**Hand-over note: platform trolley for tomato and pepper rows**

I visited a dealer who supplies glasshouse growers from a catalogue. His customers need a battery-driven trolley that runs on the heating pipes between the rows and lifts one worker to the top of the crop. He expects 200 a year. It is a mid-priced product: growers compare prices, but a trolley that stands still in harvest costs them more.

**What it runs on**
- Pipes of 51 mm at 550 mm centres. At the row end their tops are 60 mm above the concrete, and a return bend at that height joins them. The trolley drives over it.
- The crop leaves 800 mm of free width.
- On the path one person moves the empty trolley sideways to the next row, with no more than 300 N by hand.

**What it must do**
- Carry 150 kg: one worker, indoors, pulling sideways with up to 110 N. Pipes may lean 1.5 degrees across the row.
- Deck at least 1.3 m by 0.35 m, no higher than 0.85 m when down and at least 2.4 m when up, measured from the concrete.
- Go up in 25 s or less, and come down without power.
- Drive at 35 m/min or more in the row, and no faster than 120 m/min on the path.
- Work an eight-hour shift on one charge.
- Overall length 2.1 m at most, mass 350 kg at most.

The air is warm and humid, with drips and plant sap.

**Who builds it**
We are a sheet-metal and welding shop for greenhouse equipment. Our lathe takes nothing longer than 600 mm, and 200 a year pays for no press tools of its own.

The designer's answer:

## What the row and the worker ask

The worst loads are:

- **One wheel:** all 150 kg over one corner plus a quarter of a 335 kg trolley, 1.47 + 0.82 = 2.3 kN.
- **One scissor roller:** the worker at the rear edge with all the load on one side. An upper roller then takes about 1.6 kN with the deck down. With the deck up the rollers stand further forward, and a lower one takes up to 2.4 kN.
- **Tipping:** 110 N at shoulder height with the deck up, on a base only 550 wide.

## Reaching 2.4 m from a 2.1 m trolley

The deck must rise at least 1.55 m.

| Lift | At the brief's limits | Verdict |
|---|---|---|
| Telescopic mast at one end | 1.47 kN at the far end of a 1.3 m deck puts 1.9 kN m on its slides | heavy slides that wear |
| One scissor stage | opening to 52°, arms of 2.1 m between pins | as long as the whole trolley may be |
| Two scissor stages | arms of 1.05 m would do | chosen |

I take 1,330 between end pins. From 2.8° to 43.1° that gives 2 × 1,330 × (0.683 − 0.049) = 1,686 of lift. Closed, each stage adds only 65.

With 300 of stroke the ram would take the deck to 2.69 m. There the 200 N side force of a general access platform, at shoulder height, tips with 200 × 4.1 = 820 N m, and without ballast the weight holds about 750 at 2° of tilt. So a stop tube of 40 on the piston rod ends the lift at 2.42 m, and three 60 mm square bars, 29 kg in all, are welded under the battery tray. The force then tips with 200 × 3.8 = 760 N m. The lower deck gives back about 20 and the bars add 29 × 9.81 × 0.265 = 75, so the weight holds about 845.

The arms are 57 × 32 tube in S355. With 1.6 kN on one upper outer arm, the moment at its centre pin is 1.6 × 0.665 = 1.06 kN m. With the deck up the load is higher, but the arm's reach is shorter in the same measure. The drilled section has about 5,100 mm³, so the stress is 210 MPa against a yield of 355. The ram bends each inner arm with an estimated 1.8 kN m at worst. With 3.2 walls and welded straps that makes about 185 MPa at a drilled section; the bare tube would see about 275.

## Starting the lift from flat

A nearly flat scissor needs the most force. The ram lies between the two inner frames, as the outer frames leave no room for a cross beam. Its pins stand 46 off the arms' centre lines, which gives it an angle to push at. At the start the deck moves 9.7 times as far as the ram. Payload, platform and half the scissors make 225 kg: 225 × 9.81 × 9.7 = 21.4 kN.

An electric spindle of that force is a special, and lowering it without power takes a crank. A 50 mm hydraulic cylinder gives 26.5 kN at 135 bar. The relief valve then refuses more than about 200 kg. At 1.9 l/min, 244 of stroke takes 15 s. The deck comes down by its own weight through a valve, and a cable from a red knob in the tail opens a second one without power. A burst valve sits in the cylinder's port.

## Pipes, concrete and the step between them

Separate axles for pipe and path would need a second driven axle. Instead each axle end carries an 80 mm steel roller and, outside it, a 200 mm rubber wheel. The difference in radius is the 60 mm of the pipes. The roller's flange runs outside the pipe with 4.8 of play, and the tyre then still clears the pipe by 4.7.

One motor of 370 W turns the rear axle through 15:1 and a 12:14 chain: 1.178 × 17.5 × 0.87 = 17.9 N m at 171 rpm. That is 43 m/min on the rollers and 108 on the wheels. The pull on the path is 179 N; 485 kg at 3% rolling resistance needs 143 N.

The weakest place in the rear axle is the sprocket's keyseat. With 2.3 kN on the near wheel it sees about 215 MPa, and about 125 with the load shared evenly. C45 bright bar carries that once, but it is rotating bending at a notch: a notch factor of about 2 makes it 430, above the bar's endurance limit of about 300. The front axle is the same part, with the same keyseat. The bearing beside it takes 2.9 kN against a rating of 14.

## Sideways to the next row

A central jack would balance the trolley on one point. Four swivel castors on a frame, hung from two crank shafts, keep it on a wide base. A hand lever turns the front shaft by 85°, and the frame takes the rear one along. When the castors touch the floor, the cranks stand 66 off centre: 335 × 9.81 × 0.066 = 217 N m, or 240 N at the grip before friction. The cranks end 15° past dead centre, so the weight keeps the castors down. A tension spring holds them up.

## What each piece is made of

| Pieces | Material | Process, and what it asks |
|---|---|---|
| Skirt halves, rim, tray, brackets, cranks | S235 | laser and brake; the skirt is two blanks of about 2.1 m |
| Chassis tubes, ballast bars, tracks, castor frame, post, head tube | S235 | sawn stock; holes drilled in jigs |
| Scissor arms, ram beams | S355 | sawn tube; turned bosses are welded in and reamed in line |
| Platform channels | S355 | laser and brake; 59.2 inside for a 56 roller, as folds vary |
| Scissor and ram pins | 42CrMo4 | turned, hardened, ground |
| Axles | C45 | 694 long, too long for the lathe: sawn bright bar, milled keyseats |
| Rail and scissor rollers | C45 | turned |
| Deck, covers | aluminium 5052 | punched and embossed with standard turret tools |
| Console, tool box, electric box, guards | DC01 | laser and brake |
| Guard rails, lever | S355 | bent pipe |

Wheels, castors, bearings, gearmotor, power pack, cylinder, batteries and switchgear are bought.

## Power, cables and the way up to the console

Two 12 V, 110 Ah batteries sit low between the crank shafts. The controller, contactor, fuse and relay board are in a box let into the tail, reachable with the lift down. The control cable and the hose leave the front cover, are clipped to the arms and loop at the joints. The cable goes on inside the post. A proximity switch blocks driving and lifting while the castors are down. A tilt switch blocks raising beyond 2°.

## Building it and getting back in

1. Weld and coat the chassis, scissor frames, platform, post and rails.
2. Fit the power pack, axles, cranks and castor frame, then the gearmotor, chain, switchgear, batteries, chassis wiring and covers.
3. Pin the scissors together around the ram, slide the rollers into the tracks and bolt down the pivot bearings. Then fit the castor lever.
4. Lower the platform onto its rollers, fit its two pivot bolts, and close the channels with keepers.
5. Add the deck, post and rails; lay the hose and the lift's cables, bleed and test.

For service a key switch in the tail raises the lift, and a steel wedge kept on the box lid blocks it.

## Check against the brief

| Target | Verdict |
|---|---|
| 800 free width | met: 717 over the wheel bolts |
| 2.1 m long | met: 1.90 m with the lever forward |
| Deck 1.3 × 0.35 m | met: 1.505 × 0.41 m |
| Deck 0.85 m down, 2.4 m up | down met: 0.73 m; up to be tested with 150 kg aboard: 2.42 m as drawn, but each millimetre that the ram or the arms give costs about 6.5 of height; a shorter stop tube would win it back |
| 150 kg | wheels missed: 2.3 kN is 234 kg on wheels rated at 200, so they must be stronger; arms and ram hold a single load in the sums above, but fatigue at the arms' welds has to be worked out, and both axles must change |
| 25 s up, down without power | 15 s by flow; both to be tested |
| 35 m/min in the row | met with the lift down: 43 at rated speed; the controller goes slower with the deck raised, and the buyer must say whether 35 is needed there too |
| 120 m/min on the path | to be tested: 108 at rated speed, but a lightly loaded motor runs faster, so the controller must cap it |
| 300 N by hand | to be tested: 240 N plus friction at the lever, and about 99 N to push 335 kg at 3% rolling resistance; the missing guarding, if it takes the trolley to 350 kg, makes that 251 N plus friction, and 103 N |
| 350 kg | about 335 kg estimated without the guarding, stronger wheels and axles; to be weighed with them |
| One shift | to be tested: 80% of the charge is 88 Ah, or 4.6 h of driving at 19 A, less 0.13 Ah a lift; the buyer must give the hours driven and the lifts |
| 110 N sideways, 1.5° lean | to be tested: it tips with 110 × 3.8 m = 420 N m; the weight holds an estimated 845 at 2° |
| Return bend | to be tested: raised castors pass only 0.8 above the pipe tops, so squashed tyres could let them touch; the lever needs a longer slot and swing, with the castor switch moved to suit; the chain guard passes 2 above the pipe tops, so the stronger wheels must squash less than that |
| Humid air, drips, sap | not shown: there is paint, zinc and sealed glands, but the electric box's lid and the console need gaskets, which the model lacks, then a spray test |
| Mid price | not costed |

Weak spots, of which the first must be proved and the other three cured before release:

- Against the 200 N side force of a general access platform, at full height and 2° of tilt, only about 85 N m are in hand by estimate. A pull test must prove it.
- Safe guarding and access are missed: the guard rails are 0.8 m high and open at the rear, and the 0.73 m climb has no proper step. It needs 1.1 m rails on a taller post and stronger legs, toe boards, a self-closing gate at the rear and a step that folds clear of the electric box's lid. The legs come first: at 1.1 m one of this 26.9 pipe yields at about 300 N, and its spigot can't grow, as the upper roller stops 3 mm short of it. New feet that also carry the gate and the toe boards, and the step's hinge, have to be worked out within the 15 kg that are left, which the stronger wheels and axles must share. The model has none of this yet.
- The lower inner arms pass less than 1 mm over the covers under load, by estimate. Packing under the pivot bearings and tracks must raise them; the deck's height has room.
- The sprocket keyseat, cut in both axles, needs a thicker bar, with bearings and hubs to suit, and then an endurance test.

design.py (build123d, millimetres) builds the pieces and their assembly, and ends with product, the parts list, where each made piece names the folder of its shop programs. Its other words: bodies: what moves as one, the first standing still; joins: how the copies of a body hold; joints: a tree, each at 0 in the pose drawn; stops: copies that meet at the end of a range; loops: pins that close a linkage; couples: gears, screws, belts and cables; rolls: how it runs on the floor; springs: their two ends; cables: drawn only; order: each copy with the way it comes from, and how far; show: about six seconds of the product at work; along: threaded on before the wire is fixed; carries: the load of its use; yearly: how many are made in a year; spec: the ratings, loads, sizes and flows of such a product; drives: what moves each axis; tools: tool points with their payload. Part 1 of 4:

FILE: design.py
"""Greenhouse pipe-rail trolley with a double scissor lift. The post is at the front (-x), the castor lever at +y."""
import math
from functools import cache

from build123d import *


SIDES = (-1, 1)
UP, DOWN = (Align.CENTER, Align.CENTER, Align.MIN), (Align.CENTER, Align.CENTER, Align.MAX)
X, Y, Z = Vector(1, 0, 0), Vector(0, 1, 0), Vector(0, 0, 1)

# ---- Running gear
WHEEL_D, WHEEL_W, WHEEL_Y, WHEEL_HUB = 200, 38, 310, 37
WHEEL_CLEAR = 15
AXLE_X, AXLE_Z = 625, WHEEL_D / 2 + WHEEL_CLEAR
AXLE_D, AXLE_L, AXLE_BORE = 25.4, 2 * (WHEEL_Y + WHEEL_HUB), 25.45
AXLE_TAP_L, AXLE_CHAMFER = 26, 0.5
RAIL_ROLLER_D, RAIL_ROLLER_L = 80, 105  # runs on 51 mm heating pipe at 550 centres
RAIL_FLANGE_D, RAIL_FLANGE_W, RAIL_FLANGE_LAND = 100, 13, 10  # the flanges leave 4.8 of play to each side; with a flange on the pipe its tyre is still 4.7 clear
KEY_W, KEY_DEPTH, KEY_TOP = 6.35, 3.6, 15.6  # 1/4 in square keys; keyseats and hubs' keyways to ANSI B17.1 for a 1 in shaft
WHEEL_KEY_L, WHEEL_KEY_Y, SPROCKET_KEY_L = 70, 305, 28
AXLE_BEARING_Y = 185
UCP204 = dict(height=33.3, long=127, wide=38, bolts=95, foot=14, top=65, body=22, bore=20, ring=31, short=12.7, rim=28.2)
UCP205 = dict(height=36.5, long=140, wide=38, bolts=105, foot=15, top=71, body=25, bore=25.42, ring=34.1, short=14.3, rim=33.7)
KFL004 = dict(height=8.5, long=90, wide=55, bolts=71, foot=11, body=17, bore=20, ring=22.5, short=6.5, rim=28.2)
GRUB_END = 4  # from the long end of a bearing's inner ring to its grub screw

# ---- Chassis
SKIRT_Z, TOP_Z = 215, 548
SKIRT_FRONT, SKIRT_REAR, SKIRT_Y, CORNER = -730, 715, 277, 110
SKIRT_T, RIM_T = 1.9, 4.76
INSIDE_Y = SKIRT_Y - SKIRT_T
WINDOW_Y, WINDOWS = 200, ((-785, -290), (-254, 195), (230, 770))  # service openings under the covers
CROSS, CROSS_WALL, CROSS_L, CROSS_SPREAD = 38.1, 1.9, 550, 70  # cross tubes each side of an axle
CROSS_TOP = SKIRT_Z + CROSS
BEAM_H, BEAM_WALL, BEAM_L, BEAM_X = 47.625, 2.3, 205, 632.5
PAD_T, PAD_L = 15.875, 160
GUSSET_W, GUSSET_H = 60, 110
COVER_FRONT, COVER_REAR, COVER_Y, COVER_NARROW, COVER_TRACK = -797, 805, 258, 225, 243
COVER_SEAMS = (-603, 107)  # with the lift propped, the battery cover comes off the cells and the oil filler, and the drive cover off the chain
COVER_SCREWS = [(x, s * 213) for x in (-735, -625, -560, 60, 330, 740) for s in SIDES]
HOSE_HOLE, CABLE_HOLE, GROMMET_HOLE = (-745, -18), (-752, -155), 25  # the hose's nut passes through the hole
WEDGE_X, WEDGE_Y, WEDGE_SLOT, WEDGE_T = 328, 234, 50, 6.35  # the service wedge hooks into the rim behind the raised lift's roller shaft
REFLECTOR_W, REFLECTOR_H, REFLECTOR_T, REFLECTOR_Z, REFLECTOR_SCREWS = 62, 180, 9, 390, 156
TAIL_X, TAIL_Z, TAIL_PITCH, PANEL_HOLE, RELEASE_HOLE = SKIRT_REAR + CORNER, 505, 56, 22.3, 12.5  # the ground controls stand in a row above the electric box
RELEASE_Y, SOUNDER_Y, SERVICE_Y, SWITCH_Y, SOCKET_Y = (k * TAIL_PITCH for k in range(-2, 3))
WEDGE_HANGER, WEDGE_HANGER_HOLE = (46, 14), 6.6  # a wing nut keeps the service wedge on the electric box's lid

# ---- Five-bar tread plate: the bars are embossed in plain sheet
TREAD_T, TREAD_H, TREAD_W = 2.28, 1, 3.1
TREAD_GRID, TREAD_PITCH, TREAD_BARS, TREAD_LONG, TREAD_SHORT = 31, 8.6, 5, 37, 11

# ---- Batteries and power pack
BATTERY_L, BATTERY_W, BATTERY_H, BATTERY_LID, BATTERY_POST_Y = 345, 170, 285, 260, 130
BAY_X, BAY_L, BAY_TUBE_Z, BATTERY_GAP = -21, 391, 269, 2.5
TRAY_Z, TRAY_W, TRAY_T, TRAY_WALL, TRAY_LIP = 218, 355, 2.28, 60, 25  # 348 by 350 inside, for cases up to 3 oversize
BALLAST, BALLAST_L, BALLAST_PITCH = 60, 343, 142  # three square bars under the tray, 9.7 kg each; they leave its drains open
BATTERY_Z, BATTERY_X = TRAY_Z + TRAY_T, [BAY_X + s * (BATTERY_W + BATTERY_GAP) / 2 for s in SIDES]
CLAMP_L = BAY_L + 24
PACK_X, PACK_BOLTS, PACK_PLATE_W, PACK_PLATE_END, TANK_DRAIN_X = -515, 82, 130, 25, -110
PACK_Z = CROSS_TOP + RIM_T
CASTOR_SENSOR_Y, LIFT_SENSOR_X, SENSOR_D, SENSOR_HOLE, SENSOR_GAP = -200, -272, 18, 18.5, 5.5

# ---- Travel drive: 08B-1 chain
CHAIN_PITCH, CHAIN_LINKS, AXLE_TEETH, MOTOR_TEETH, CHAIN_Y = 12.7, 50, 14, 12, -120
AXLE_SPROCKET_HUB = 42
AXLE_PITCH_R, MOTOR_PITCH_R = (CHAIN_PITCH / 2 / math.sin(math.pi / n) for n in (AXLE_TEETH, MOTOR_TEETH))
CHAIN_SPAN = (CHAIN_LINKS - (AXLE_TEETH + MOTOR_TEETH) / 2) * CHAIN_PITCH / 2
CHAIN_CENTRES = CHAIN_SPAN - (AXLE_PITCH_R - MOTOR_PITCH_R) ** 2 / (2 * CHAIN_SPAN)
CHAIN_LEAN = math.asin((AXLE_PITCH_R - MOTOR_PITCH_R) / CHAIN_CENTRES)
CHAIN_RUN = CHAIN_CENTRES * math.cos(CHAIN_LEAN) / CHAIN_PITCH
MOTOR_Z, MOTOR_Y, MOTOR_BOLTS, MOTOR_SHAFT_D = AXLE_Z + CHAIN_CENTRES, -90, 70, 16
MOTOR_PLATE_T, MOTOR_PLATE_W, MOTOR_PLATE_H = 6.35, 160, 150
GUARD_W, GUARD_DEPTH, GUARD_Z, GUARD_H, GUARD_BRIM, GUARD_BRIM_H = 100, 54, 79, 318, 22, 133
GUARD_SCREWS = [(s * 62, z) for s in SIDES for z in (285, 380)]
BACK_Z, BACK_H, BACK_SCREWS = 77, 207, [(s * 30, 272) for s in SIDES]  # the guard stays above the rollers' tread, so it passes the pipes' return bend

# ---- Castor lift
CRANK_X, CRANK_SPAN, CRANK_Z = -284, 750, 267
CRANK_REACH, CRANK_DROP = 32, 118  # as drawn the pin is past dead centre, so the weight holds the lever on its stop
CRANK_Y, CRANK_T, CRANK_W, CRANK_HUB = 219, 9.53, 34, 22
CRANK_SHAFT_D, CRANK_SHOULDER, CRANK_SHAFT_L, JOURNAL_D = 22.225, 250.1, 544, 19.98
FRAME, FRAME_WALL, FRAME_Y, FRAME_FROM, FRAME_TO = 31.75, 2.3, 200, -310, 516
FRAME_Z = CRANK_Z - CRANK_DROP
CRANK_PIN_X = (CRANK_X + CRANK_REACH, CRANK_X + CRANK_SPAN + CRANK_REACH)
CASTOR_X, CASTOR_D, CASTOR_TRAIL, CASTOR_H = (-292, 455), 100, 42, FRAME_Z - FRAME / 2
PIPE_D, LEVER_WALL, LEVER_R = 26.9, 2.9, 55
LEVER_Y = CRANK_Y + CRANK_T + PIPE_D / 2
LEVER_START, LEVER_RISE, LEVER_BOLTS = 60, 35, (90, 190)  # the leg inside the chassis
LEVER_OUT, LEVER_KNEE, HANDLE_RISE, HANDLE_L, LEVER_SWING = 308, 345, 32, 511, 85
GRIP_D, GRIP_L, GRIP_END = 32, 116, 3
LEVER_REST = math.radians(180 - LEVER_RISE - LEVER_SWING)
SLOT_W = PIPE_D + 5
SLOT_FRONT = CRANK_X - LEVER_OUT - PIPE_D / 2
SLOT_REAR = CRANK_X + (TOP_Z - CRANK_Z) / math.tan(LEVER_REST) + PIPE_D / 2 / math.sin(LEVER_REST)
SPRING_Y, SPRING_LOW_X, SPRING_TOP_X, LUG_T, LUG_EYE, LUG_HOLE = 206, -39, -110, 3.04, 20, 8
SPRING_WIRE, SPRING_D = 2.5, 21

# ---- Scissors
PIVOT_X, PIVOT_Y, PIVOT_Z = -670, 248, TOP_Z + UCP204["height"]
ARM_L, ARM_H, ARM_W = 1330, 57.15, 31.75
OUTER_WALL, INNER_WALL = 2.3, 3.2
STRAP_X, STRAP_L, STRAP_W, STRAP_T = 840, 720, 20, 3.42  # on top of and under each inner arm, which the ram bends with 1.8 kN m; they end where 0.5 is left
ARM_TOE, ARM_MITRE, ARM_HEEL, CAP_T = 24, 32, 35, 1.9
OUTER_Y, BOSS_D, BOSS_L, BOSS_BORE, BOSS_HOLE = 151, 31.75, 40, 23, 32  # a boss stands 4 out of each wall, for a fillet weld of 2.5
INNER_Y = OUTER_Y - BOSS_L - 1.2
STAGE = 65.2
ARM_ANGLE = math.degrees(math.asin(STAGE / ARM_L))
ROLLER_X, HEAD_Z = PIVOT_X + math.sqrt(ARM_L**2 - STAGE**2), PIVOT_Z + 2 * STAGE
SHAFT_D, SHAFT_HOLE, PIN_D = 25.4, 25.5, 19.96
SHIM_BORE, SHIM_D, SHIM_T = 20.1, 28, 1  # a DIN 988 shim ring covers the bush's bore under each circlip
PIN_HEAD_D, PIN_HEAD_T, PIN_GRIP = 28, 3.5, 2 * BOSS_L + SHIM_T + 1.5
PIN_SEAT_D, PIN_BOSS_BORE = 20.04, 20  # the pins are driven into the outer arms, and the inner arms turn on them
ROLLER_D, ROLLER_W, LOWER_SHOULDER, UPPER_SHOULDER = 56, 16, 249, 176
ROLLER_GRIP, CLIP_END = ROLLER_W + SHIM_T + 0.4, 3.3  # from a circlip's working face to the shaft's end
UPPER_NOSE = 4.3  # the same on the upper roller shaft, whose ends guide on the channels' webs and keep the rollers off the rivets' tails
REST_T, REST_X = 7.94, (150, 1180)
KNEE_REST_X = 50  # a pad on each lower inner arm carries the rear knee of the closed stack
LANE_W, LANE_END, LANE_RUN = 40, 20, 170  # the covers have no tread bars where the arms' lower ends sweep over them
CLIP_Z, HEAD_CLIP_Z = -12, 10
ARM_CLIPS = [(200, HEAD_CLIP_Z), (620, CLIP_Z), (1200, CLIP_Z)]  # x and z of the studs for the P-clips on an upper inner arm
CLIP_TABS = [(520, -1, -25), (520, 1, -25), (1225, -1, -24)]  # x, side and z of those for the cable and the hose on the lower outer frame
CLIP_TAB_L, CLIP_TAB_Y, CLIP_TAB_T = 80, 62.5, 3.04
TRACK_FROM, TRACK_H, TRACK_W, TRACK_WALL = 115, 66.675, 31.75, 4.76

# ---- Ram, between the two inner frames
RAM_X, RAM_OFFSET, RAM_BEAM_X, RAM_BEAM, RAM_LUG_T, RAM_LUG_Y = 915, 46, 1010, 50.8, 12.7, 33
RAM_BEAM_WALL, RAM_OPEN = 4, 765
RAM_STOP_D, RAM_STOP_L = 40, 40  # the stop tube on the rod ends the lift with the deck at 2.42 m
RAM_BORE, RAM_ROD, RAM_TUBE, RAM_CLOSED, RAM_EYE_W, RAM_EYE_BORE = 50, 30, 60, 505, 64, 28
RAM_PIN_D, RAM_SEAT_D, RAM_LUG_BORE, RAM_BUSH_L = 24.96, 25.04, 25, 30  # each pin is driven into its first lug, and the ram turns on it in two bushes
RAM_PIN_GRIP = 2 * (RAM_LUG_Y + RAM_LUG_T) + 1.2
RAM_PORT_X, RAM_PORT_Y = 55, 58

# ---- Platform
DECK_FRONT, DECK_REAR, DECK_Y, DECK_EDGE = -790, 715, 205, 33
HEAD_TUBE_H = 63.5
SIDE_H, SIDE_W, SIDE_T = 66, 25.4, 3.42
SIDE_Y, DECK_Z = DECK_Y - TREAD_T - 0.2, HEAD_Z + HEAD_TUBE_H / 2
SIDE_Z = DECK_Z - SIDE_H / 2  # a channel rests on its roller by the upper flange; the lower one runs clear and only keeps it captive
WEB_Y, DECK_TOP = SIDE_Y - SIDE_T, DECK_Z + TREAD_T
SIDE_FLANGE_ENDS = (686, 624)  # the platform drops onto its rollers, then keepers close the lower flanges
KEEPER_W, KEEPER_TAP_L = 21, 16
HEAD_TUBE_W, HEAD_TUBE_WALL = 50.8, 3.2
RIB_W, RIB_H, RIB_WALL, RIB_Y = 31.75, 15.875, 2.3, 67
RIB_L = (DECK_REAR - SIDE_T - DECK_FRONT - HEAD_TUBE_W - RIB_W) / 2
RIB_X = DECK_FRONT + HEAD_TUBE_W + RIB_L + RIB_W / 2
HEAD_BOLT_L, HEAD_BOSS_L, HEAD_BOSS_BORE, HEAD_TAP_L = 30, 25, 18, 24
HEAD_SHAFT_Y = SIDE_Y + 0.8 - HEAD_BOLT_L
RIVET_X, RIVET_Z, RIVET_HOLE = (-520, -175, 170, 515), HEAD_Z + 17.5, 4.1
PEDAL_X, PEDAL_L, PEDAL_W, PEDAL_CABLE_X = -360, 114, 65, -25
PEDAL_SCREWS, CLINCH_HOLE = [(s * 51, s * 25.5) for s in SIDES], 5.4

# ---- Post, console and rails
POST_X, POST_TOP, POST_WALL = -757.5, 1736, 2.3
FOOT_L, FOOT_W, FOOT_T, FOOT_BOLT_X, FOOT_BOLT_Y = 96, 145, 6.35, -765, 52
SLEEVE_D, SLEEVE_HOLE, SLEEVE_TAP_L = 19.05, 19.45, 16  # tapped sleeves through the head tube take the two post screws
FOOT_STUD_X, FOOT_STUD_Y = -715, 22  # two studs under the foot plate pass through the post pad
POST_Z = DECK_TOP + FOOT_T
DUCT_X, DUCT_D, DUCT_Z, DUCT_ENTRY = -756, 25, HEAD_Z - 9, 32  # cable way into the post
THIN_T, BASE_T = 1.52, 1.9
CONSOLE_L, CONSOLE_W, CONSOLE_H, CONSOLE_TILT, CONSOLE_AHEAD, CONSOLE_LIP = 180, 240, 102, 26, 36, 11
CONSOLE_DUCT_X, STRIP_X, STRIP_STUDS = 38, -50, 92
POST_CABLES = {12: -4, 6: 7}  # diameter and y of the control cable and of the foot switch's
CONSOLE_NETS = "GND +24V SAFE RAISE LOWER PEDAL TILTED FORWARD REVERSE POT_HIGH POT_WIPER POT_LOW"  # the control cable's cores
TAB_L, TAB_W, TAB_T, TAB_SCREWS = 140, 36, 4.76, 110
TAB_SCREW_IN = 24  # from the wall that a tab is welded to
STOP_AT = (6, -57)
SELECTOR_AT, GAUGE_AT, RAISE_AT, LOWER_AT, KNOB_AT = (60, -60), (-50, -15), (-5, 58), (50, 58), (52, -8)
LAMPS_AT, LAMP_HOLE, KNOB_HOLE = [(-55, 22), (-55, 47), (-55, 72)], 12.2, 8.3
TICKS = [-150 + 30 * k for k in range(11)]  # the speed scale
TICK_FROM, TICK_TO = 17, 23
TOOL_BOX_L, TOOL_BOX_Z, TOOL_BOX_H, TOOL_BOX_LOW = 137, 1548, 163, 135
TOP_RAIL_Z, MID_RAIL_Z, RAIL_X, RAIL_R, RAIL_WALL = 1530, 1198, -770, 80, 2.1
RAIL_PLATE_W, RAIL_PLATE_H, RAIL_PLATE_T, RAIL_BOLTS, VENT_D = 32, 92, 4.76, 60, 10
SPIGOT_D, SPIGOT_L, SPIGOT_Z, LEG_PIN_Z = 22.225, 132.5, SIDE_Z - SIDE_H / 2 + SIDE_T, DECK_TOP + 25
SPIGOT_PLUG_D, SPIGOT_PLUG_L = 21.3, 66  # goes into galvanised pipe at its narrowest, 21.8
LEG_X, LEG_Y = DECK_REAR - SIDE_T - SPIGOT_D / 2, WEB_Y - SPIGOT_D / 2
RAIL_START_Y = ARM_W / 2 + RAIL_PLATE_T
RAIL_RUN, RAIL_OUT, RAIL_DROP = LEG_X - RAIL_X, LEG_Y - RAIL_START_Y, TOP_RAIL_Z - DECK_TOP - 1
COPE_D, COPE_END = 27, 6

# ---- Electric box: let into the tail, so that it opens with the lift down. Its own x points down and its z to the rear
BOX_L, BOX_W, BOX_H, BOX_Z, BOX_OUT, LID_LIP = 230, 270, 102, 355, 16, 14
GLAND_HOLE, GLAND_Z, GLAND_PITCH = 20.5, 52, 36
GLAND_ROWS = ("tail lift_sensor pack console castor_sensor", "feed pump minus motor brake")  # down the -y and the +y wall
BOARD_AT, BOARD_L, BOARD_W, BOARD_T, BOARD_STANDOFF = (-20, -43), 170, 100, 1.6, 10
BOARD_HOLES = [(a * 80, b * 45) for a in (-1, 0, 1) for b in SIDES]
BOARD_PLUGS = dict(tail=(-55, -34), lift_sensor=(-20, -34), pack=(18, -34), console=(52, -32), castor_sensor=(74, -10), tilt=(74, 16),
                   controller=(50, 34), contactor=(-20, 34), supply=(-66, 36))
CONTROLLER_AT, CONTACTOR_AT, FUSE_AT, TILT_AT = (42, 52), (-45, 52), (-92, 52), (90, -30)
UNIT_STUDS = {CONTROLLER_AT: (52, 0), CONTACTOR_AT: (0, 28), FUSE_AT: (0, 36), TILT_AT: (0, 22)}
BOX_STUDS = [(x + s * a, y + s * b) for (x, y), (a, b) in UNIT_STUDS.items() for s in SIDES]
BOX_STANDOFFS = [(BOARD_AT[0] + x, BOARD_AT[1] + y) for x, y in BOARD_HOLES]


# ================================================================ shared features

def facing(x, y, z, way, across=None):
    """A place whose z axis points this way."""
    return Plane((x, y, z), x_dir=across or (Y if abs(way.X) > 0.9 else X), z_dir=way).location


def along_y(x, z):
    return facing(x, 0, z, Y)


def turned(*profile):
    """A solid of revolution about z from (radius, z) corners."""
    with BuildPart() as part:
        with BuildSketch(Plane.XZ):
            Polygon(*profile, align=None)
        revolve(axis=Axis.Z)
    return part.part


def ring(outer, bore, length, edge=0.0):
    """A sleeve on z = 0 with chamfered edges."""
    with BuildPart() as part:
        Cylinder(outer / 2, length, align=UP)
        Hole(bore / 2)
        if edge:
            chamfer(part.edges().filter_by(GeomType.CIRCLE), edge)
    return part.part


def box_tube(w, h, wall, start, end, plane=Plane.YZ):
    """Rectangular tube from start to end along the plane's normal."""
    with BuildPart() as part:
        with BuildSketch(plane.offset(start)):
            RectangleRounded(w, h, 1.5 * wall)
            RectangleRounded(w - 2 * wall, h - 2 * wall, 0.5 * wall, mode=Mode.SUBTRACT)
        extrude(amount=end - start)
    return part.part


def pipe(corners, radius, wall):
    """Pipe bent through these corners."""
    with BuildPart() as part:
        with BuildLine() as path:
            FilletPolyline(*corners, radius=radius)
        with BuildSketch(Plane(corners[0], z_dir=Vector(corners[1]) - Vector(corners[0]))):
            Circle(PIPE_D / 2)
            Circle(PIPE_D / 2 - wall, mode=Mode.SUBTRACT)
        sweep(path=path.line)
    return part.part


def flange(origin, out, up, length, t, height, wider=0.0, far_height=None):
    """A square fold of inside radius t. origin: the middle of the bend's start on the outer face; height: over the outside."""
    half = length / 2 + wider
    with BuildPart() as part:
        with BuildSketch(Plane.YZ):
            with Locations((0, 2 * t)):
                Circle(2 * t)
                Circle(t, mode=Mode.SUBTRACT)
                Rectangle(2 * t, 2 * t, align=(Align.MIN, Align.MAX), mode=Mode.INTERSECT)
        extrude(amount=length / 2, both=True)
        with BuildSketch(Plane.XZ.offset(-2 * t)):
            Polygon((-half, 2 * t), (half, 2 * t), (half, far_height or height), (-half, height), align=None)
        extrude(amount=t)
    return Plane(origin, x_dir=out.cross(up), z_dir=up).location * part.part


def pan(length, width, height, t, rear_height=None):
    """A box folded up from one blank, with lapped corners; its rear wall may be lower."""
    rear = rear_height or height
    with BuildPart() as part:
        Box(length - 4 * t, width - 4 * t, t, align=UP)
        for s in SIDES:
            add(flange((s * (length / 2 - 2 * t), 0, 0), s * X, Z, width - 4 * t, t, rear if s > 0 else height, 2 * t))
            first, second = (height, rear)[::s]
            add(flange((0, s * (width / 2 - 2 * t), 0), s * Y, Z, length - 4 * t, t, first, t - 0.2, second))
    return part.part


def hexagon(flats, height):
    """A chamfered hexagon on z = 0."""
    with BuildPart() as part:
        Cylinder(0.578 * flats, height, align=UP)
        chamfer(part.edges().filter_by(GeomType.CIRCLE), 0.06 * flats)
        with BuildSketch():
            RegularPolygon(flats / 2, 6, major_radius=False)
        extrude(amount=height, mode=Mode.INTERSECT)
    return part.part


def socket(flats, top, depth):
    with BuildPart() as part:
        with BuildSketch(Plane.XY.offset(top)):
            RegularPolygon(flats / 2, 6, major_radius=False)
        extrude(amount=-depth)
    return part.part


def clip_end(z, d, groove, width=1.3, nose=CLIP_END):
    """The corners of a shaft's end with a DIN 471 groove whose working face is at z."""
    end = z + nose
    return [(d / 2, z), (groove / 2, z), (groove / 2, z + width), (d / 2, z + width), (d / 2, end - 0.5), (d / 2 - 0.5, end), (0, end)]


def both_ends(corners):
    """A profile that is the same at both ends."""
    return [(r, -z) for r, z in reversed(corners)] + corners


def bar_corners(x, y, angle, length):
    """The corners of a tread bar's foot."""
    c, s = math.cos(math.radians(angle)), math.sin(math.radians(angle))
    a, b = length / 2 + TREAD_H, TREAD_W / 2 + TREAD_H
    return [(x + i * a * c - j * b * s, y + i * a * s + j * b * c) for i in SIDES for j in SIDES]


def tread_bars(room, blanks):
    """Five bars a square, in alternate directions: (x, y, angle, length). room(x, y) says where they may lie; blanks (x, y, half length, half width) stay flat."""
    def fits(x, y, angle, length):
        corners = bar_corners(x, y, angle, length)
        spots = [(p[0] + (q[0] - p[0]) * k / 6, p[1] + (q[1] - p[1]) * k / 6) for p, q in zip(corners, corners[2:]) for k in range(7)]
        return all(room(u, v) and not any(abs(u - a) < l and abs(v - b) < w for a, b, l, w in blanks) for u, v in spots)

    bars = []
    for i in range(-27, 28):
        for j in range(-8 + i % 2, 9, 2):
            angle = 45 if i % 2 else -45
            c, s = math.cos(math.radians(angle)), math.sin(math.radians(angle))
            for k in range(TREAD_BARS):
                side, end = (k - (TREAD_BARS - 1) / 2) * TREAD_PITCH, (TREAD_LONG - TREAD_SHORT) / 2
                tries = [(i * TREAD_GRID - side * s + e * c, j * TREAD_GRID + side * c + e * s, angle, l) for e, l in ((0, TREAD_LONG), (end, TREAD_SHORT), (-end, TREAD_SHORT))]
                bars += [bar for bar in tries if fits(*bar)][:1]
    return bars


@cache
def tread_bar(length):
    """The foot and the five faces of one embossed bar."""
    with BuildPart() as bar:
        with BuildSketch():
            Rectangle(length + 2 * TREAD_H, TREAD_W + 2 * TREAD_H)
        extrude(amount=TREAD_H, taper=45)
    foot, *skin = bar.faces().sort_by(Axis.Z)
    return foot.outer_wire(), skin


def embossed(blank, fields):
    """The blank with tread bars pressed through it. fields: the plane of an underside, and the bars on it."""
    faces = list(blank.faces())
    for plane, bars in fields:
        for side in (plane, plane.offset(TREAD_T)):
            flat = max((f for f in faces if f.geom_type == GeomType.PLANE and abs(side.to_local_coords(f.center()).Z) < 1e-4), key=lambda f: f.area)
            places = [(side.location * Location((x, y, 0), (0, 0, angle)), *tread_bar(length)) for x, y, angle, length in bars]
            faces.remove(flat)
            faces.append(Face(flat.outer_wire(), [*flat.inner_wires(), *(foot.moved(place) for place, foot, _ in places)]))
            faces += [face.moved(place) for place, _, skin in places for face in skin]
    return Solid(Shell(faces))


# ================================================================ chassis

def skirt_corners(inset=0.0):
    """The eight corners, clockwise from the rear end of the -y side."""
    k = inset * math.tan(math.pi / 8)
    front, rear, y, end_y = SKIRT_FRONT + k, SKIRT_REAR - k, SKIRT_Y - inset, SKIRT_Y - CORNER - k
    nose, tail = SKIRT_FRONT - CORNER + inset, SKIRT_REAR + CORNER - inset
    return [(rear, -y), (front, -y), (nose, -end_y), (nose, end_y), (front, y), (rear, y), (tail, end_y), (tail, -end_y)]


def skirt_half(first):
    """One side and one end of the skirt, with the bolt holes of two crank bearings. The halves are welded corner to corner."""
    corners = (skirt_corners(SKIRT_T) * 2)[first:first + 5]
    with BuildPart() as part:
        with BuildSketch():
            with BuildLine():
                FilletPolyline(*corners, radius=SKIRT_T)
                offset(amount=SKIRT_T, side=Side.LEFT)
            make_face()
        extrude(amount=TOP_Z - SKIRT_Z)
        with Locations([facing(x, corners[0][1], CRANK_Z - SKIRT_Z + s * KFL004["bolts"] / 2, Y) for x in (CRANK_X, CRANK_X + CRANK_SPAN) for s in SIDES]):
            Cylinder(4.5, 10, mode=Mode.SUBTRACT)
    return part.part


REFLECTOR = facing(SKIRT_REAR + CORNER / 2, SKIRT_Y - CORNER / 2, REFLECTOR_Z, (X + Y).normalized(), Z)


def make_front_skirt():
    return skirt_half(0)


def make_rear_skirt():
    with BuildPart() as part:
        add(skirt_half(4))
        with Locations([Pos(0, 0, -SKIRT_Z) * REFLECTOR * Pos(s * REFLECTOR_SCREWS / 2, 0) for s in SIDES]):
            Cylinder(2.25, 10, mode=Mode.SUBTRACT)
        for d, places in ((PANEL_HOLE, [SOUNDER_Y, SERVICE_Y, SWITCH_Y, SOCKET_Y]), (RELEASE_HOLE, [RELEASE_Y])):
            with Locations([facing(TAIL_X, y, TAIL_Z - SKIRT_Z, X) for y in places]):
                Cylinder(d / 2, 10, mode=Mode.SUBTRACT)
        with Locations((TAIL_X, 0, BOX_Z - SKIRT_Z)):
            Box(10, BOX_W + 0.4, BOX_L + 0.4, mode=Mode.SUBTRACT)
    return part.part


def make_rim():
    with BuildPart() as part:
        with BuildSketch() as plate:
            Polygon(*reversed(skirt_corners(SKIRT_T + 0.1)), align=None)
            fillet(plate.vertices(), 2 * SKIRT_T)
            for front, rear in WINDOWS:
                with Locations(((front + rear) / 2, 0)):
                    RectangleRounded(rear - front, 2 * WINDOW_Y, 15 if abs(front + rear) < 100 else 50, mode=Mode.SUBTRACT)
            with Locations(((SLOT_FRONT + SLOT_REAR) / 2, LEVER_Y)):  # the ends of this slot stop the lever
                SlotOverall(SLOT_REAR - SLOT_FRONT, SLOT_W, mode=Mode.SUBTRACT)
            with Locations((PIVOT_X, 0)), GridLocations(UCP204["bolts"], 2 * PIVOT_Y, 2, 2):
                Circle(5.5, mode=Mode.SUBTRACT)
            with Locations(COVER_SCREWS):
                Circle(2, mode=Mode.SUBTRACT)  # M4
            with Locations((WEDGE_X + WEDGE_SLOT / 2, WEDGE_Y)):
                RectangleRounded(WEDGE_SLOT, WEDGE_T + 1.2, 0.5, mode=Mode.SUBTRACT)
            with Locations((LIFT_SENSOR_X, -OUTER_Y)):
                Circle(SENSOR_HOLE / 2, mode=Mode.SUBTRACT)
        extrude(amount=RIM_T)
    return part.part


@cache
def make_gusset():
    with BuildPart() as part:
        with BuildSketch():
            Polygon((0, 0), (GUSSET_H, 0), (GUSSET_H, 10), (10, GUSSET_W), (0, GUSSET_W), align=None)
        extrude(amount=RIM_T)
    return part.part


@cache
def make_cross_tube():
    with BuildPart() as part:
        add(box_tube(CROSS, CROSS, CROSS_WALL, -CROSS_L / 2, CROSS_L / 2))
        with Locations((CROSS_L / 5, 0)):
            Hole(4.5)  # vent and drain
    return part.part


@cache
def make_bay_tube():
    with BuildPart() as part:
        add(box_tube(CROSS, CROSS, CROSS_WALL, -CROSS_L / 2, CROSS_L / 2))
        Hole(4.5)  # tie rod
        with Locations((CASTOR_SENSOR_Y, 0)):
            Hole(SENSOR_HOLE / 2)
    return part.part


@cache
def make_axle_beam():
    return box_tube(CROSS, BEAM_H, BEAM_WALL, -BEAM_L / 2, BEAM_L / 2)


@cache
def make_bearing_pad():
    with BuildPart() as part:
        Box(PAD_L, CROSS, PAD_T)
        with GridLocations(UCP205["bolts"], 0, 2, 1):
            Hole(5)  # M10
    return part.part


def make_battery_tray():
    t, length = TRAY_T, BAY_L - CROSS
    with BuildPart() as part:
        Box(length - 4 * t, TRAY_W - 4 * t, t, align=UP)
        for s in SIDES:
            add(flange((s * (length / 2 - 2 * t), 0, 0), s * X, Z, TRAY_W - 6 * t, t, TRAY_WALL))
            add(flange((0, s * (TRAY_W / 2 - 2 * t), 0), s * Y, Z, length - 6 * t, t, TRAY_LIP))
        with GridLocations(BATTERY_X[1] - BATTERY_X[0], 160, 2, 2):
            Hole(45)  # drains
    return part.part


@cache
def make_ballast_bar():
    with BuildPart() as part:
        Box(BALLAST_L, BALLAST, BALLAST, align=DOWN)
    return part.part


def make_battery_clamp():
    with BuildPart() as part:
        add(box_tube(RIB_W, RIB_H, RIB_WALL, -CLAMP_L / 2, CLAMP_L / 2))
        with GridLocations(BAY_L, 0, 2, 1):
            Hole(4.5)
    return part.part


def make_pack_plate():
    with BuildPart() as part:
        with BuildSketch():
            with Locations((PACK_PLATE_END, 0)):
                RectangleRounded(PACK_X + PACK_PLATE_END + AXLE_X + CROSS_SPREAD + 10, PACK_PLATE_W, 5, align=(Align.MAX, Align.CENTER))
            with GridLocations(0, PACK_BOLTS, 1, 2):
                Circle(5.5, mode=Mode.SUBTRACT)
            with Locations((TANK_DRAIN_X, 0)):
                Circle(35, mode=Mode.SUBTRACT)  # for a spanner on the tank's drain plug
        extrude(amount=RIM_T)
    return part.part


def make_motor_plate():
    centre = MOTOR_Z - CROSS_TOP
    with BuildPart() as part:
        with BuildSketch() as plate:
            Rectangle(MOTOR_PLATE_W, MOTOR_PLATE_H, align=(Align.CENTER, Align.MIN))
            fillet(plate.vertices().group_by(Axis.Y)[-1], 8)
            with Locations((0, centre + 50)):
                SlotCenterToCenter(110, 42, rotation=90, mode=Mode.SUBTRACT)  # the gearmotor's spigot drops in here
            with Locations((0, centre)), GridLocations(MOTOR_BOLTS, MOTOR_BOLTS, 2, 2):
                SlotCenterToCenter(10, 9, rotation=90, mode=Mode.SUBTRACT)  # to tension the chain
            with Locations([(x, z - CROSS_TOP) for x, z in GUARD_SCREWS + BACK_SCREWS]):
                Circle(2.5, mode=Mode.SUBTRACT)  # M5
        extrude(amount=MOTOR_PLATE_T)
    return part.part


def make_chain_guard():
    t = THIN_T
    with BuildPart() as part:
        with BuildSketch():
            Rectangle(GUARD_W - 4 * t, GUARD_H, align=(Align.CENTER, Align.MIN))
            SlotCenterToCenter(2 * (AXLE_Z - GUARD_Z), AXLE_D + 4, rotation=90, mode=Mode.SUBTRACT)
        extrude(amount=t)
        for s in SIDES:
            add(flange((s * (GUARD_W / 2 - 2 * t), GUARD_H / 2, 0), s * X, Z, GUARD_H, t, GUARD_DEPTH - 2 * t))
            add(flange((s * (GUARD_W / 2 - t), GUARD_H - GUARD_BRIM_H / 2, GUARD_DEPTH - 2 * t), Z, s * X, GUARD_BRIM_H, t, GUARD_BRIM))
        add(flange((0, GUARD_H, 0), Y, Z, GUARD_W - 4 * t, t, GUARD_DEPTH - 1, 2 * t))
        with Locations([(x, z - GUARD_Z) for x, z in GUARD_SCREWS]):
            Hole(3)
    return part.part


def make_guard_back():
    t = THIN_T
    with BuildPart() as part:
        with Locations((0, 2 * t)):
            Box(GUARD_W, BACK_H - 2 * t, t, align=(Align.CENTER, Align.MIN, Align.MIN))
        add(flange((0, 2 * t, 0), -Y, Z, GUARD_W, t, GUARD_DEPTH + MOTOR_PLATE_T + t))
        with Locations((0, AXLE_Z - BACK_Z)):
            Hole(AXLE_D / 2 + 3)
        with Locations([(x, z - BACK_Z) for x, z in BACK_SCREWS]):
            Hole(3)
    return part.part


@cache
def make_track():
    with BuildPart() as part:
        with BuildSketch(Plane.YZ):
            Rectangle(TRACK_H, TRACK_W, align=(Align.CENTER, Align.MIN))
            with Locations((0, TRACK_WALL)):
                Rectangle(TRACK_H - 2 * TRACK_WALL, TRACK_W, align=(Align.CENTER, Align.MIN), mode=Mode.SUBTRACT)
        extrude(amount=SKIRT_REAR - TRACK_FROM)
    return part.part


@cache
def make_track_end():
    with BuildPart() as part:
        with BuildSketch():
            RectangleRounded(TRACK_W, TRACK_H, 2)
        extrude(amount=RIM_T)
    return part.part


@cache
def make_spring_lug():
    with BuildPart() as part:
        with BuildSketch():
            Rectangle(16, LUG_EYE, align=(Align.CENTER, Align.MIN))
            with Locations((0, LUG_EYE)):
                Circle(8)
            with Locations((0, LUG_EYE - LUG_HOLE / 2)):
                SlotCenterToCenter(LUG_HOLE, LUG_HOLE, rotation=90, mode=Mode.SUBTRACT)
        extrude(amount=LUG_T / 2, both=True)
    return part.part


def cover_outlines():
    """Eight-sided together, and cut back for the pillow blocks, the lever, the tracks and the service wedge."""
    (foot, track), slot, wedge, bevel, gap = COVER_SEAMS, -37, WEDGE_X + 85, 7, 1
    front = lambda y: (SKIRT_FRONT - SKIRT_Y + bevel + abs(y), y)
    rear = lambda y: (SKIRT_REAR + SKIRT_Y - bevel - abs(y), y)
    nose, tail = COVER_FRONT - SKIRT_FRONT + SKIRT_Y - bevel, SKIRT_REAR + SKIRT_Y - bevel - COVER_REAR
    return ([front(-nose), front(-COVER_NARROW), (foot, -COVER_NARROW), (foot, COVER_NARROW), front(COVER_NARROW), front(nose)],
            [(foot + gap, -COVER_Y), (track, -COVER_Y), (track, COVER_Y), (slot, COVER_Y), (slot, COVER_NARROW), (foot + gap, COVER_NARROW)],
            [(track + gap, -COVER_TRACK), rear(-COVER_TRACK), rear(-tail), rear(tail), rear(COVER_TRACK), (wedge, COVER_TRACK), (wedge, COVER_NARROW), (track + gap, COVER_NARROW)])


FRONT_COVER, BATTERY_COVER, DRIVE_COVER = cover_outlines()
COVER_HOLES = [(*HOSE_HOLE, GROMMET_HOLE), (*CABLE_HOLE, GROMMET_HOLE), (LIFT_SENSOR_X, -OUTER_Y, 32), *((x, y, 5) for x, y in COVER_SCREWS)]
COVER_LANES = [(x - run / 2, s * y, run / 2 + LANE_END, LANE_W / 2) for x, y, run in ((PIVOT_X, OUTER_Y, 0), (ROLLER_X, INNER_Y, LANE_RUN)) for s in SIDES]


def within(corners, x, y):
    return sum((p[1] > y) != (q[1] > y) and x < p[0] + (y - p[1]) * (q[0] - p[0]) / (q[1] - p[1]) for p, q in zip(corners, corners[1:] + corners[:1])) % 2


def cover_holes(corners):
    return [(x, y, d) for x, y, d in COVER_HOLES if within(corners, x, y)]


def cover_blank(corners):
    with BuildPart() as part:
        with BuildSketch():
            Polygon(*corners, align=None)
            for x, y, d in cover_holes(corners):
                with Locations((x, y)):
                    Circle(d / 2, mode=Mode.SUBTRACT)
        extrude(amount=TREAD_T)
    return part.part


def cover_bars(corners):
    room = lambda x, y: all(within(corners, x + 5 * a, y + 5 * b) for a in SIDES for b in SIDES)
    return tread_bars(room, [(x, y, d / 2 + 5, d / 2 + 5) for x, y, d in cover_holes(corners)] + COVER_LANES)


def cover(corners):
    return embossed(cover_blank(corners), [(Plane.XY, cover_bars(corners))])


def make_front_cover():
    return cover(FRONT_COVER)


def make_battery_cover():
    return cover(BATTERY_COVER)


def make_drive_cover():
    return cover(DRIVE_COVER)


def make_service_wedge():
    """Its toe hooks under the rim, its heel fills the slot and its foot stands on the rim; the roller shaft comes to rest on its upright edge."""
    toe, under, heel, foot, height = 12, RIM_T + 0.7, WEDGE_SLOT - 1, 80, 55
    with BuildPart() as part:
        with BuildSketch():
            Polygon((-toe, -under - 2), (-toe, -under - 10), (6, -under - 10), (heel - 2, -8), (heel, -5), (heel, 0), (foot, 0), (foot, 8), (18, height), (0, height), (0, -under), (4 - toe, -under), align=None)
            with Locations((22, 20)):
                Circle(11, mode=Mode.SUBTRACT)  # finger hole
            with Locations(WEDGE_HANGER):
                Circle(WEDGE_HANGER_HOLE / 2, mode=Mode.SUBTRACT)
        extrude(amount=WEDGE_T)
    return part.part


# ================================================================ axles

KEYWAYS = [(-WHEEL_KEY_Y, WHEEL_KEY_L), (CHAIN_Y - 10, SPROCKET_KEY_L), (WHEEL_KEY_Y, WHEEL_KEY_L)]


@cache
def make_axle():
    with BuildPart() as part:
        with Locations(Rot(0, 90, 0)):
            add(turned(*both_ends([(AXLE_D / 2, AXLE_L / 2 - AXLE_CHAMFER), (AXLE_D / 2 - AXLE_CHAMFER, AXLE_L / 2), (5, AXLE_L / 2), (5, AXLE_L / 2 - AXLE_TAP_L),
                                   (4.25, AXLE_L / 2 - AXLE_TAP_L), (4.25, AXLE_L / 2 - AXLE_TAP_L - 5), (0, AXLE_L / 2 - AXLE_TAP_L - 7.5)])))  # M10 at each end
        with BuildSketch(Plane.XY.offset(AXLE_D / 2 - KEY_DEPTH)):
            for x, length in KEYWAYS:
                with Locations((x, 0)):
                    SlotOverall(length, KEY_W)
        extrude(amount=KEY_W, mode=Mode.SUBTRACT)
    return part.part


RAIL_ROLLER_PROFILE = [(RAIL_ROLLER_D / 2 - 1.5, 0), (RAIL_ROLLER_D / 2, 1.5), (RAIL_ROLLER_D / 2, RAIL_ROLLER_L - RAIL_FLANGE_W),
                       (RAIL_FLANGE_D / 2, RAIL_ROLLER_L - RAIL_FLANGE_LAND), (RAIL_FLANGE_D / 2, RAIL_ROLLER_L - 0.5), (RAIL_FLANGE_D / 2 - 0.5, RAIL_ROLLER_L)]


@cache
def make_rail_roller():
    r = AXLE_BORE / 2
    with BuildPart() as part:
        add(turned((r, 0.5), (r + 0.5, 0), *RAIL_ROLLER_PROFILE, (r + 0.5, RAIL_ROLLER_L), (r, RAIL_ROLLER_L - 0.5)))
        Box(KEY_TOP, KEY_W + 0.05, RAIL_ROLLER_L, align=(Align.MIN, Align.CENTER, Align.MIN), mode=Mode.SUBTRACT)
    return part.part


# ================================================================ castor lift

def journal_end(bar, shoulder, end):
    """The corners of a bar's end that is turned down for a 20 mm bearing."""
    return [(bar / 2, shoulder), (JOURNAL_D / 2, shoulder), (JOURNAL_D / 2, end - 1), (JOURNAL_D / 2 - 1, end), (0, end)]


@cache
def make_crank_shaft():
    return turned(*both_ends(journal_end(CRANK_SHAFT_D, CRANK_SHOULDER, CRANK_SHAFT_L / 2)))


def crank(lever_arm):
    """A cranked plate from the shaft down to the castor frame's pin; one of the four also carries the lever."""
    knee = (CRANK_REACH, -CRANK_DROP / 2)
    bolts = [Vector(-r, 0).rotate(Axis.Z, -LEVER_RISE) for r in LEVER_BOLTS]
    with BuildPart() as part:
        with BuildSketch():
            for a, b in [((0, 0), knee), (knee, (CRANK_REACH, -CRANK_DROP))] + [((0, 0), bolts[1])] * lever_arm:
                SlotCenterPoint((Vector(a) + Vector(b)) / 2, b, CRANK_W)
            Circle(CRANK_HUB)
            Circle(CRANK_SHAFT_D / 2 + 0.1, mode=Mode.SUBTRACT)
            with Locations((CRANK_REACH, -CRANK_DROP)):
                Circle(6, mode=Mode.SUBTRACT)
            if lever_arm:
                with Locations(bolts):
                    Circle(4.25, mode=Mode.SUBTRACT)
        extrude(amount=CRANK_T)
    return part.part


@cache
def make_crank():
    return crank(False)


def make_lever_crank():
    return crank(True)


def lever_corners():
    leg, handle = Vector(-1, 0, 0).rotate(Axis.Y, LEVER_RISE), Vector(-1, 0, 0).rotate(Axis.Y, HANDLE_RISE)
    knee = Vector(-LEVER_OUT, 0, LEVER_KNEE)
    return [leg * LEVER_START, leg * (LEVER_OUT / -leg.X), knee, knee + handle * HANDLE_L]


def make_lever():
    corners = lever_corners()
    with BuildPart() as part:
        add(pipe(corners, LEVER_R, LEVER_WALL))
        with Locations([facing(*corners[0].normalized() * r, Y) for r in LEVER_BOLTS]):
            Cylinder(4.25, 2 * PIPE_D, mode=Mode.SUBTRACT)
    return part.part


@cache
def make_castor_bar():
    with BuildPart() as part:
        add(box_tube(FRAME, FRAME, FRAME_WALL, FRAME_FROM, FRAME_TO))
        with Locations([(x, 0) for x in CASTOR_X]):
            Hole(6.25)
        with Locations([along_y(x, 0) for x in CRANK_PIN_X]):
            Hole(6)
    return part.part


@cache
def make_castor_cross_bar():
    with BuildPart() as part:
        add(box_tube(FRAME, FRAME, FRAME_WALL, FRAME / 2 - FRAME_Y, FRAME_Y - FRAME / 2))
        with GridLocations(2 * FRAME_Y - 80, 0, 2, 1):
            Hole(4)  # drains for the plating bath
    return part.part


CRANK_PIN_D, CRANK_PIN_HEAD_D, CRANK_PIN_GRIP = 11.9, 20, CRANK_Y + CRANK_T - FRAME_Y + FRAME / 2 + 0.8


def pin_head(head):
    return [(0, -PIN_HEAD_T), (head / 2 - 1, -PIN_HEAD_T), (head / 2, 1 - PIN_HEAD_T), (head / 2, 0)]


@cache
def make_crank_pin():
    return turned(*pin_head(CRANK_PIN_HEAD_D), (CRANK_PIN_D / 2, 0), *clip_end(CRANK_PIN_GRIP, CRANK_PIN_D, 11.5, 1.1))


# ================================================================ scissors

def arm(wall):
    """Its end shaft is at the origin; the mitre lets that end swing over the cover."""
    with BuildPart() as part:
        add(box_tube(ARM_W, ARM_H, wall, -ARM_H, ARM_L + ARM_HEEL))
        split(bisect_by=Plane((-ARM_TOE, 0, 0), z_dir=X.rotate(Axis.Y, -ARM_MITRE)))
        with Locations(along_y(0, 0)):
            Hole(SHAFT_HOLE / 2)
        with Locations(along_y(ARM_L / 2, 0), along_y(ARM_L, 0)):
            Hole(BOSS_HOLE / 2)
    return part.part


@cache
def make_outer_arm():
    return arm(OUTER_WALL)


@cache
def make_inner_arm():
    return arm(INNER_WALL)


@cache
def make_arm_strap():
    with BuildPart() as part:
        with BuildSketch():
            SlotOverall(STRAP_L, STRAP_W)
        extrude(amount=STRAP_T)
    return part.part


@cache
def make_arm_cap():
    with BuildPart() as part:
        with BuildSketch():
            RectangleRounded(ARM_W - 1, ARM_H - 1, 4)
        extrude(amount=CAP_T)
    return part.part


def make_knee_plate():
    """Closes the front of the stack, across the ends of the lower inner arms."""
    with BuildPart() as part:
        with BuildSketch():
            RectangleRounded(2 * INNER_Y + ARM_W - 1, ARM_H - 1, 4)
        extrude(amount=CAP_T)
    return part.part


@cache
def make_rest_pad():
    with BuildPart() as part:
        with BuildSketch():
            RectangleRounded(40, 20, 3)
        extrude(amount=REST_T)
    return part.part


@cache
def make_clip_tab():
    with BuildPart() as part:
        with BuildSketch() as plate:
            Rectangle(CLIP_TAB_L, 25, align=(Align.MIN, Align.CENTER))
            fillet(plate.vertices().group_by(Axis.X)[-1], 5)
        extrude(amount=CLIP_TAB_T)
    return part.part

@cache
def make_pin_boss():
    return ring(BOSS_D, PIN_BOSS_BORE, BOSS_L, 0.5)


@cache
def make_bush_boss():
    return ring(BOSS_D, BOSS_BORE, BOSS_L, 0.5)


@cache
def make_scissor_pin():
    return turned(*pin_head(PIN_HEAD_D), (PIN_SEAT_D / 2, 0), (PIN_SEAT_D / 2, BOSS_L - 1), (PIN_D / 2, BOSS_L), *clip_end(PIN_GRIP, PIN_D, 19))


PIVOT_SHOULDER, PIVOT_END = PIVOT_Y - UCP204["short"] - 0.1, PIVOT_Y + 20


def make_pivot_shaft():
    return turned(*both_ends(journal_end(SHAFT_D, PIVOT_SHOULDER, PIVOT_END)))


def roller_shaft(shoulder, nose=CLIP_END):
    return turned(*both_ends([(SHAFT_D / 2, shoulder), (PIN_D / 2, shoulder), *clip_end(shoulder + ROLLER_GRIP, PIN_D, 19, nose=nose)]))


def make_lower_roller_shaft():
    return roller_shaft(LOWER_SHOULDER)


def make_upper_roller_shaft():
    return roller_shaft(UPPER_SHOULDER, UPPER_NOSE)


def make_head_shaft():
    end, floor = HEAD_SHAFT_Y, HEAD_SHAFT_Y - HEAD_TAP_L
    return turned(*both_ends([(SHAFT_D / 2, end - 1), (SHAFT_D / 2 - 1, end), (6, end), (6, floor), (5.1, floor), (5.1, floor - 6), (0, floor - 9)]))  # M12 at each end


@cache
def make_scissor_roller():
    return ring(ROLLER_D, BOSS_BORE, ROLLER_W, 0.5)


@cache
def make_ram_beam():
    half = INNER_Y - ARM_W / 2
    with BuildPart() as part:
        add(box_tube(RAM_BEAM, RAM_BEAM, RAM_BEAM_WALL, -half, half))
        Hole(3)  # vent
    return part.part


@cache
def make_ram_lug():
    x, half, eye = RAM_BEAM_X - RAM_X, RAM_BEAM / 2 + 10, 24
    with BuildPart() as part:
        with BuildSketch():
            Circle(eye)
            with Locations((x, RAM_OFFSET)):
                RectangleRounded(2 * half, 2 * half, 12)
            Polygon((0, 0), (5, -23), (x + half - 12, RAM_OFFSET - half), (x, RAM_OFFSET), (x - half, RAM_OFFSET - 10), (-3, 23), align=None)
            Circle(RAM_LUG_BORE / 2, mode=Mode.SUBTRACT)
            with Locations((x, RAM_OFFSET)):
                RectangleRounded(RAM_BEAM + 0.4, RAM_BEAM + 0.4, 1.5 * RAM_BEAM_WALL, mode=Mode.SUBTRACT)
        extrude(amount=RAM_LUG_T)
    return part.part


@cache
def make_ram_pin():
    seat_end = [(r, -z) for r, z in reversed(clip_end(RAM_PIN_GRIP / 2, RAM_SEAT_D, 23.9))]
    return turned(*seat_end, (RAM_SEAT_D / 2, -RAM_LUG_Y - 1), (RAM_PIN_D / 2, -RAM_LUG_Y), *clip_end(RAM_PIN_GRIP / 2, RAM_PIN_D, 23.9))


# ================================================================ platform

def side_channel(s):
    """The web lies in XZ and closes the end of the head tube; the flanges point inward and guide a roller."""
    t, start, end = SIDE_T, DECK_FRONT + HEAD_TUBE_W, DECK_REAR - SIDE_T
    with BuildPart() as part:
        with BuildSketch(Plane.XZ):
            with Locations((DECK_FRONT, -SIDE_H / 2)):
                Rectangle(end - DECK_FRONT, SIDE_H - t / 2, align=(Align.MIN, Align.MIN))  # clears the fold of the deck
            for way, stop in zip((1, -1), SIDE_FLANGE_ENDS):
                with Locations(((start + stop) / 2, way * SIDE_H / 2)):
                    Rectangle(stop - start + 2 * t + 2, 4 * t, mode=Mode.SUBTRACT)  # bend reliefs
        extrude(amount=s * t)
        for way, stop in zip((1, -1), SIDE_FLANGE_ENDS):
            add(flange(((start + stop) / 2, 0, way * (SIDE_H / 2 - 2 * t)), way * Z, -s * Y, stop - start, t, SIDE_W))
        with Locations(along_y(PIVOT_X, HEAD_Z - SIDE_Z)):
            Hole(8.25)
        with Locations([along_y(x, RIVET_Z - SIDE_Z) for x in RIVET_X]):
            Hole(RIVET_HOLE / 2)
    return part.part


def make_left_channel():
    return side_channel(-1)


def make_right_channel():
    return side_channel(1)


def make_head_tube():
    x = DECK_FRONT + HEAD_TUBE_W / 2
    with BuildPart() as part:
        add(box_tube(HEAD_TUBE_W, HEAD_TUBE_H, HEAD_TUBE_WALL, -WEB_Y, WEB_Y, Plane.XZ))
        with Locations([(FOOT_BOLT_X - x, s * FOOT_BOLT_Y) for s in SIDES]):
            Hole(SLEEVE_HOLE / 2)
        with Locations((DUCT_X - x, 0, HEAD_TUBE_H / 2)):
            Cylinder(DUCT_D / 2, 12, mode=Mode.SUBTRACT)
        with Locations(facing(HEAD_TUBE_W / 2, 0, DUCT_Z - HEAD_Z, X)):
            Cylinder(DUCT_ENTRY / 2, 12, mode=Mode.SUBTRACT)
    return part.part


@cache
def make_post_sleeve():
    r, floor = SLEEVE_D / 2, HEAD_TUBE_H - SLEEVE_TAP_L
    return turned((0, 0), (r - 1, 0), (r, 1), (r, HEAD_TUBE_H - 1), (r - 1, HEAD_TUBE_H), (5, HEAD_TUBE_H), (5, floor), (4.25, floor), (4.25, floor - 5), (0, floor - 7.5))  # M10


POST_PAD_X, POST_PAD_Y = DECK_FRONT + HEAD_TUBE_W + CROSS / 2, RIB_Y - RIB_W / 2


def make_post_pad():
    """Lies across x, behind the head tube and between the ribs."""
    with BuildPart() as part:
        Box(CROSS, 2 * POST_PAD_Y, PAD_T)
        with Locations([(FOOT_STUD_X - POST_PAD_X, s * FOOT_STUD_Y) for s in SIDES]):
            Hole(4.75)
    return part.part


def make_tail_plate():
    with BuildPart() as part:
        with BuildSketch():
            RectangleRounded(2 * SIDE_Y, SIDE_H, 2)
        extrude(amount=SIDE_T)
    return part.part


@cache
def make_deck_rib():
    return box_tube(RIB_W, RIB_H, RIB_WALL, 0, RIB_L)


def make_cross_rib():
    return box_tube(RIB_W, RIB_H, RIB_WALL, SIDE_W - SIDE_Y, SIDE_Y - SIDE_W)


@cache
def make_head_boss():
    return ring(BOSS_D, HEAD_BOSS_BORE, HEAD_BOSS_L, 0.5)


@cache
def make_spigot():
    r, plug, step = SPIGOT_D / 2, SPIGOT_PLUG_D / 2, SPIGOT_L - SPIGOT_PLUG_L
    with BuildPart() as part:
        add(turned((0, KEEPER_TAP_L + 6), (3.4, KEEPER_TAP_L + 4), (3.4, KEEPER_TAP_L), (4, KEEPER_TAP_L), (4, 0), (r - 0.5, 0), (r, 0.5),
                   (r, step - 1), (plug, step), (plug, SPIGOT_L - 1), (plug - 1, SPIGOT_L), (0, SPIGOT_L)))  # M8 for the keeper
        with Locations(facing(0, 0, LEG_PIN_Z - SPIGOT_Z, X)):
            Hole(3)  # on the neutral axis when the rail is pushed outward
    return part.part


@cache
def make_keeper():
    with BuildPart() as part:
        with BuildSketch():
            with Locations((KEEPER_W / 2, 0)):
                RectangleRounded(LEG_X - SIDE_FLANGE_ENDS[1] + KEEPER_W / 2 - 1, KEEPER_W, 2, align=(Align.MAX, Align.CENTER))
            Circle(4.5, mode=Mode.SUBTRACT)
        extrude(amount=RIM_T)
    return part.part


DECK_HOLES = [(DUCT_X, 0, DUCT_D), (PEDAL_X + PEDAL_CABLE_X, 0, 11), *((FOOT_BOLT_X, s * FOOT_BOLT_Y, 11) for s in SIDES),
              *((FOOT_STUD_X, s * FOOT_STUD_Y, 11) for s in SIDES), *((PEDAL_X + x, y, CLINCH_HOLE) for x, y in PEDAL_SCREWS)]
DECK_NOTCH_D, SPIGOT_HOLE = 27, 22.5


def deck_blank():
    t, length, middle = TREAD_T, DECK_REAR - DECK_FRONT, (DECK_FRONT + DECK_REAR) / 2
    with BuildPart() as part:
        with Locations((middle, 0)):
            Box(length, 2 * DECK_Y - 4 * t, t, align=UP)
        for s in SIDES:
            add(flange((middle, s * (DECK_Y - 2 * t), t), s * Y, -Z, length, t, DECK_EDGE))
        for x, y, d in DECK_HOLES + [(LEG_X, s * LEG_Y, SPIGOT_HOLE) for s in SIDES]:
            with Locations((x, y)):
                Hole(d / 2)
        with Locations(along_y(PIVOT_X, HEAD_Z - DECK_Z)):
            Hole(DECK_NOTCH_D / 2)  # clears the pivot bolts' heads
        with Locations([along_y(x, RIVET_Z - DECK_Z) for x in RIVET_X]):
            Hole(RIVET_HOLE / 2)
    return part.part


def deck_fields():
    """The tread on the deck, and the zigzag on its two folded edges."""
    room = lambda x, y: DECK_FRONT + 4 < x < DECK_REAR - 4 and abs(y) < DECK_Y - 13
    blanks = [(DECK_FRONT, 0, FOOT_L + 2, FOOT_W / 2 + 2), (PEDAL_X, 0, PEDAL_L / 2 + 2, PEDAL_W / 2 + 2), *((LEG_X, s * LEG_Y, 17, 17) for s in SIDES)]
    fields = [(Plane.XY, tread_bars(room, blanks))]
    for s in SIDES:
        spots = [(i * TREAD_GRID + k * TREAD_PITCH / math.sqrt(2), 45 if i % 2 else -45) for i in range(-24, 23) for k in SIDES]
        free = [(x, angle) for x, angle in spots if abs(x - PIVOT_X) > 25 and all(abs(x - rivet) > 13 for rivet in RIVET_X)]
        fields.append((Plane((0, s * (DECK_Y - TREAD_T), TREAD_T - 21), x_dir=X, z_dir=s * Y), [(x, 0, angle, TREAD_SHORT) for x, angle in free]))
    return fields


def make_deck():
    return embossed(deck_blank(), deck_fields())


# ================================================================ post, console and rails

def make_foot_plate():
    with BuildPart() as part:
        with BuildSketch():
            RectangleRounded(FOOT_L, FOOT_W, 3, align=(Align.MIN, Align.CENTER))
            with Locations([(FOOT_BOLT_X - DECK_FRONT, s * FOOT_BOLT_Y) for s in SIDES]):
                Circle(5.5, mode=Mode.SUBTRACT)
            with Locations((DUCT_X - DECK_FRONT, 0)):
                Circle(DUCT_D / 2 + 1.5, mode=Mode.SUBTRACT)
        extrude(amount=FOOT_T)
    return part.part


RAIL_BOLT_Z = [z + s * RAIL_BOLTS / 2 for z in (MID_RAIL_Z, TOP_RAIL_Z) for s in SIDES]


def make_post():
    with BuildPart() as part:
        add(box_tube(ARM_H, ARM_W, POST_WALL, 0, POST_TOP - POST_Z + ARM_H, Plane.XY))
        split(bisect_by=Plane((0, 0, POST_TOP - POST_Z), z_dir=-Z.rotate(Axis.Y, CONSOLE_TILT)))
        with Locations([along_y(RAIL_X - POST_X, z - POST_Z) for z in RAIL_BOLT_Z]):
            Hole(4.5)
    return part.part


def tab_screws(width):
    """Where the four screws stand that hold a lid on a box of this width."""
    return [(a * TAB_SCREWS / 2, b * (width / 2 - THIN_T - TAB_SCREW_IN)) for a in SIDES for b in SIDES]
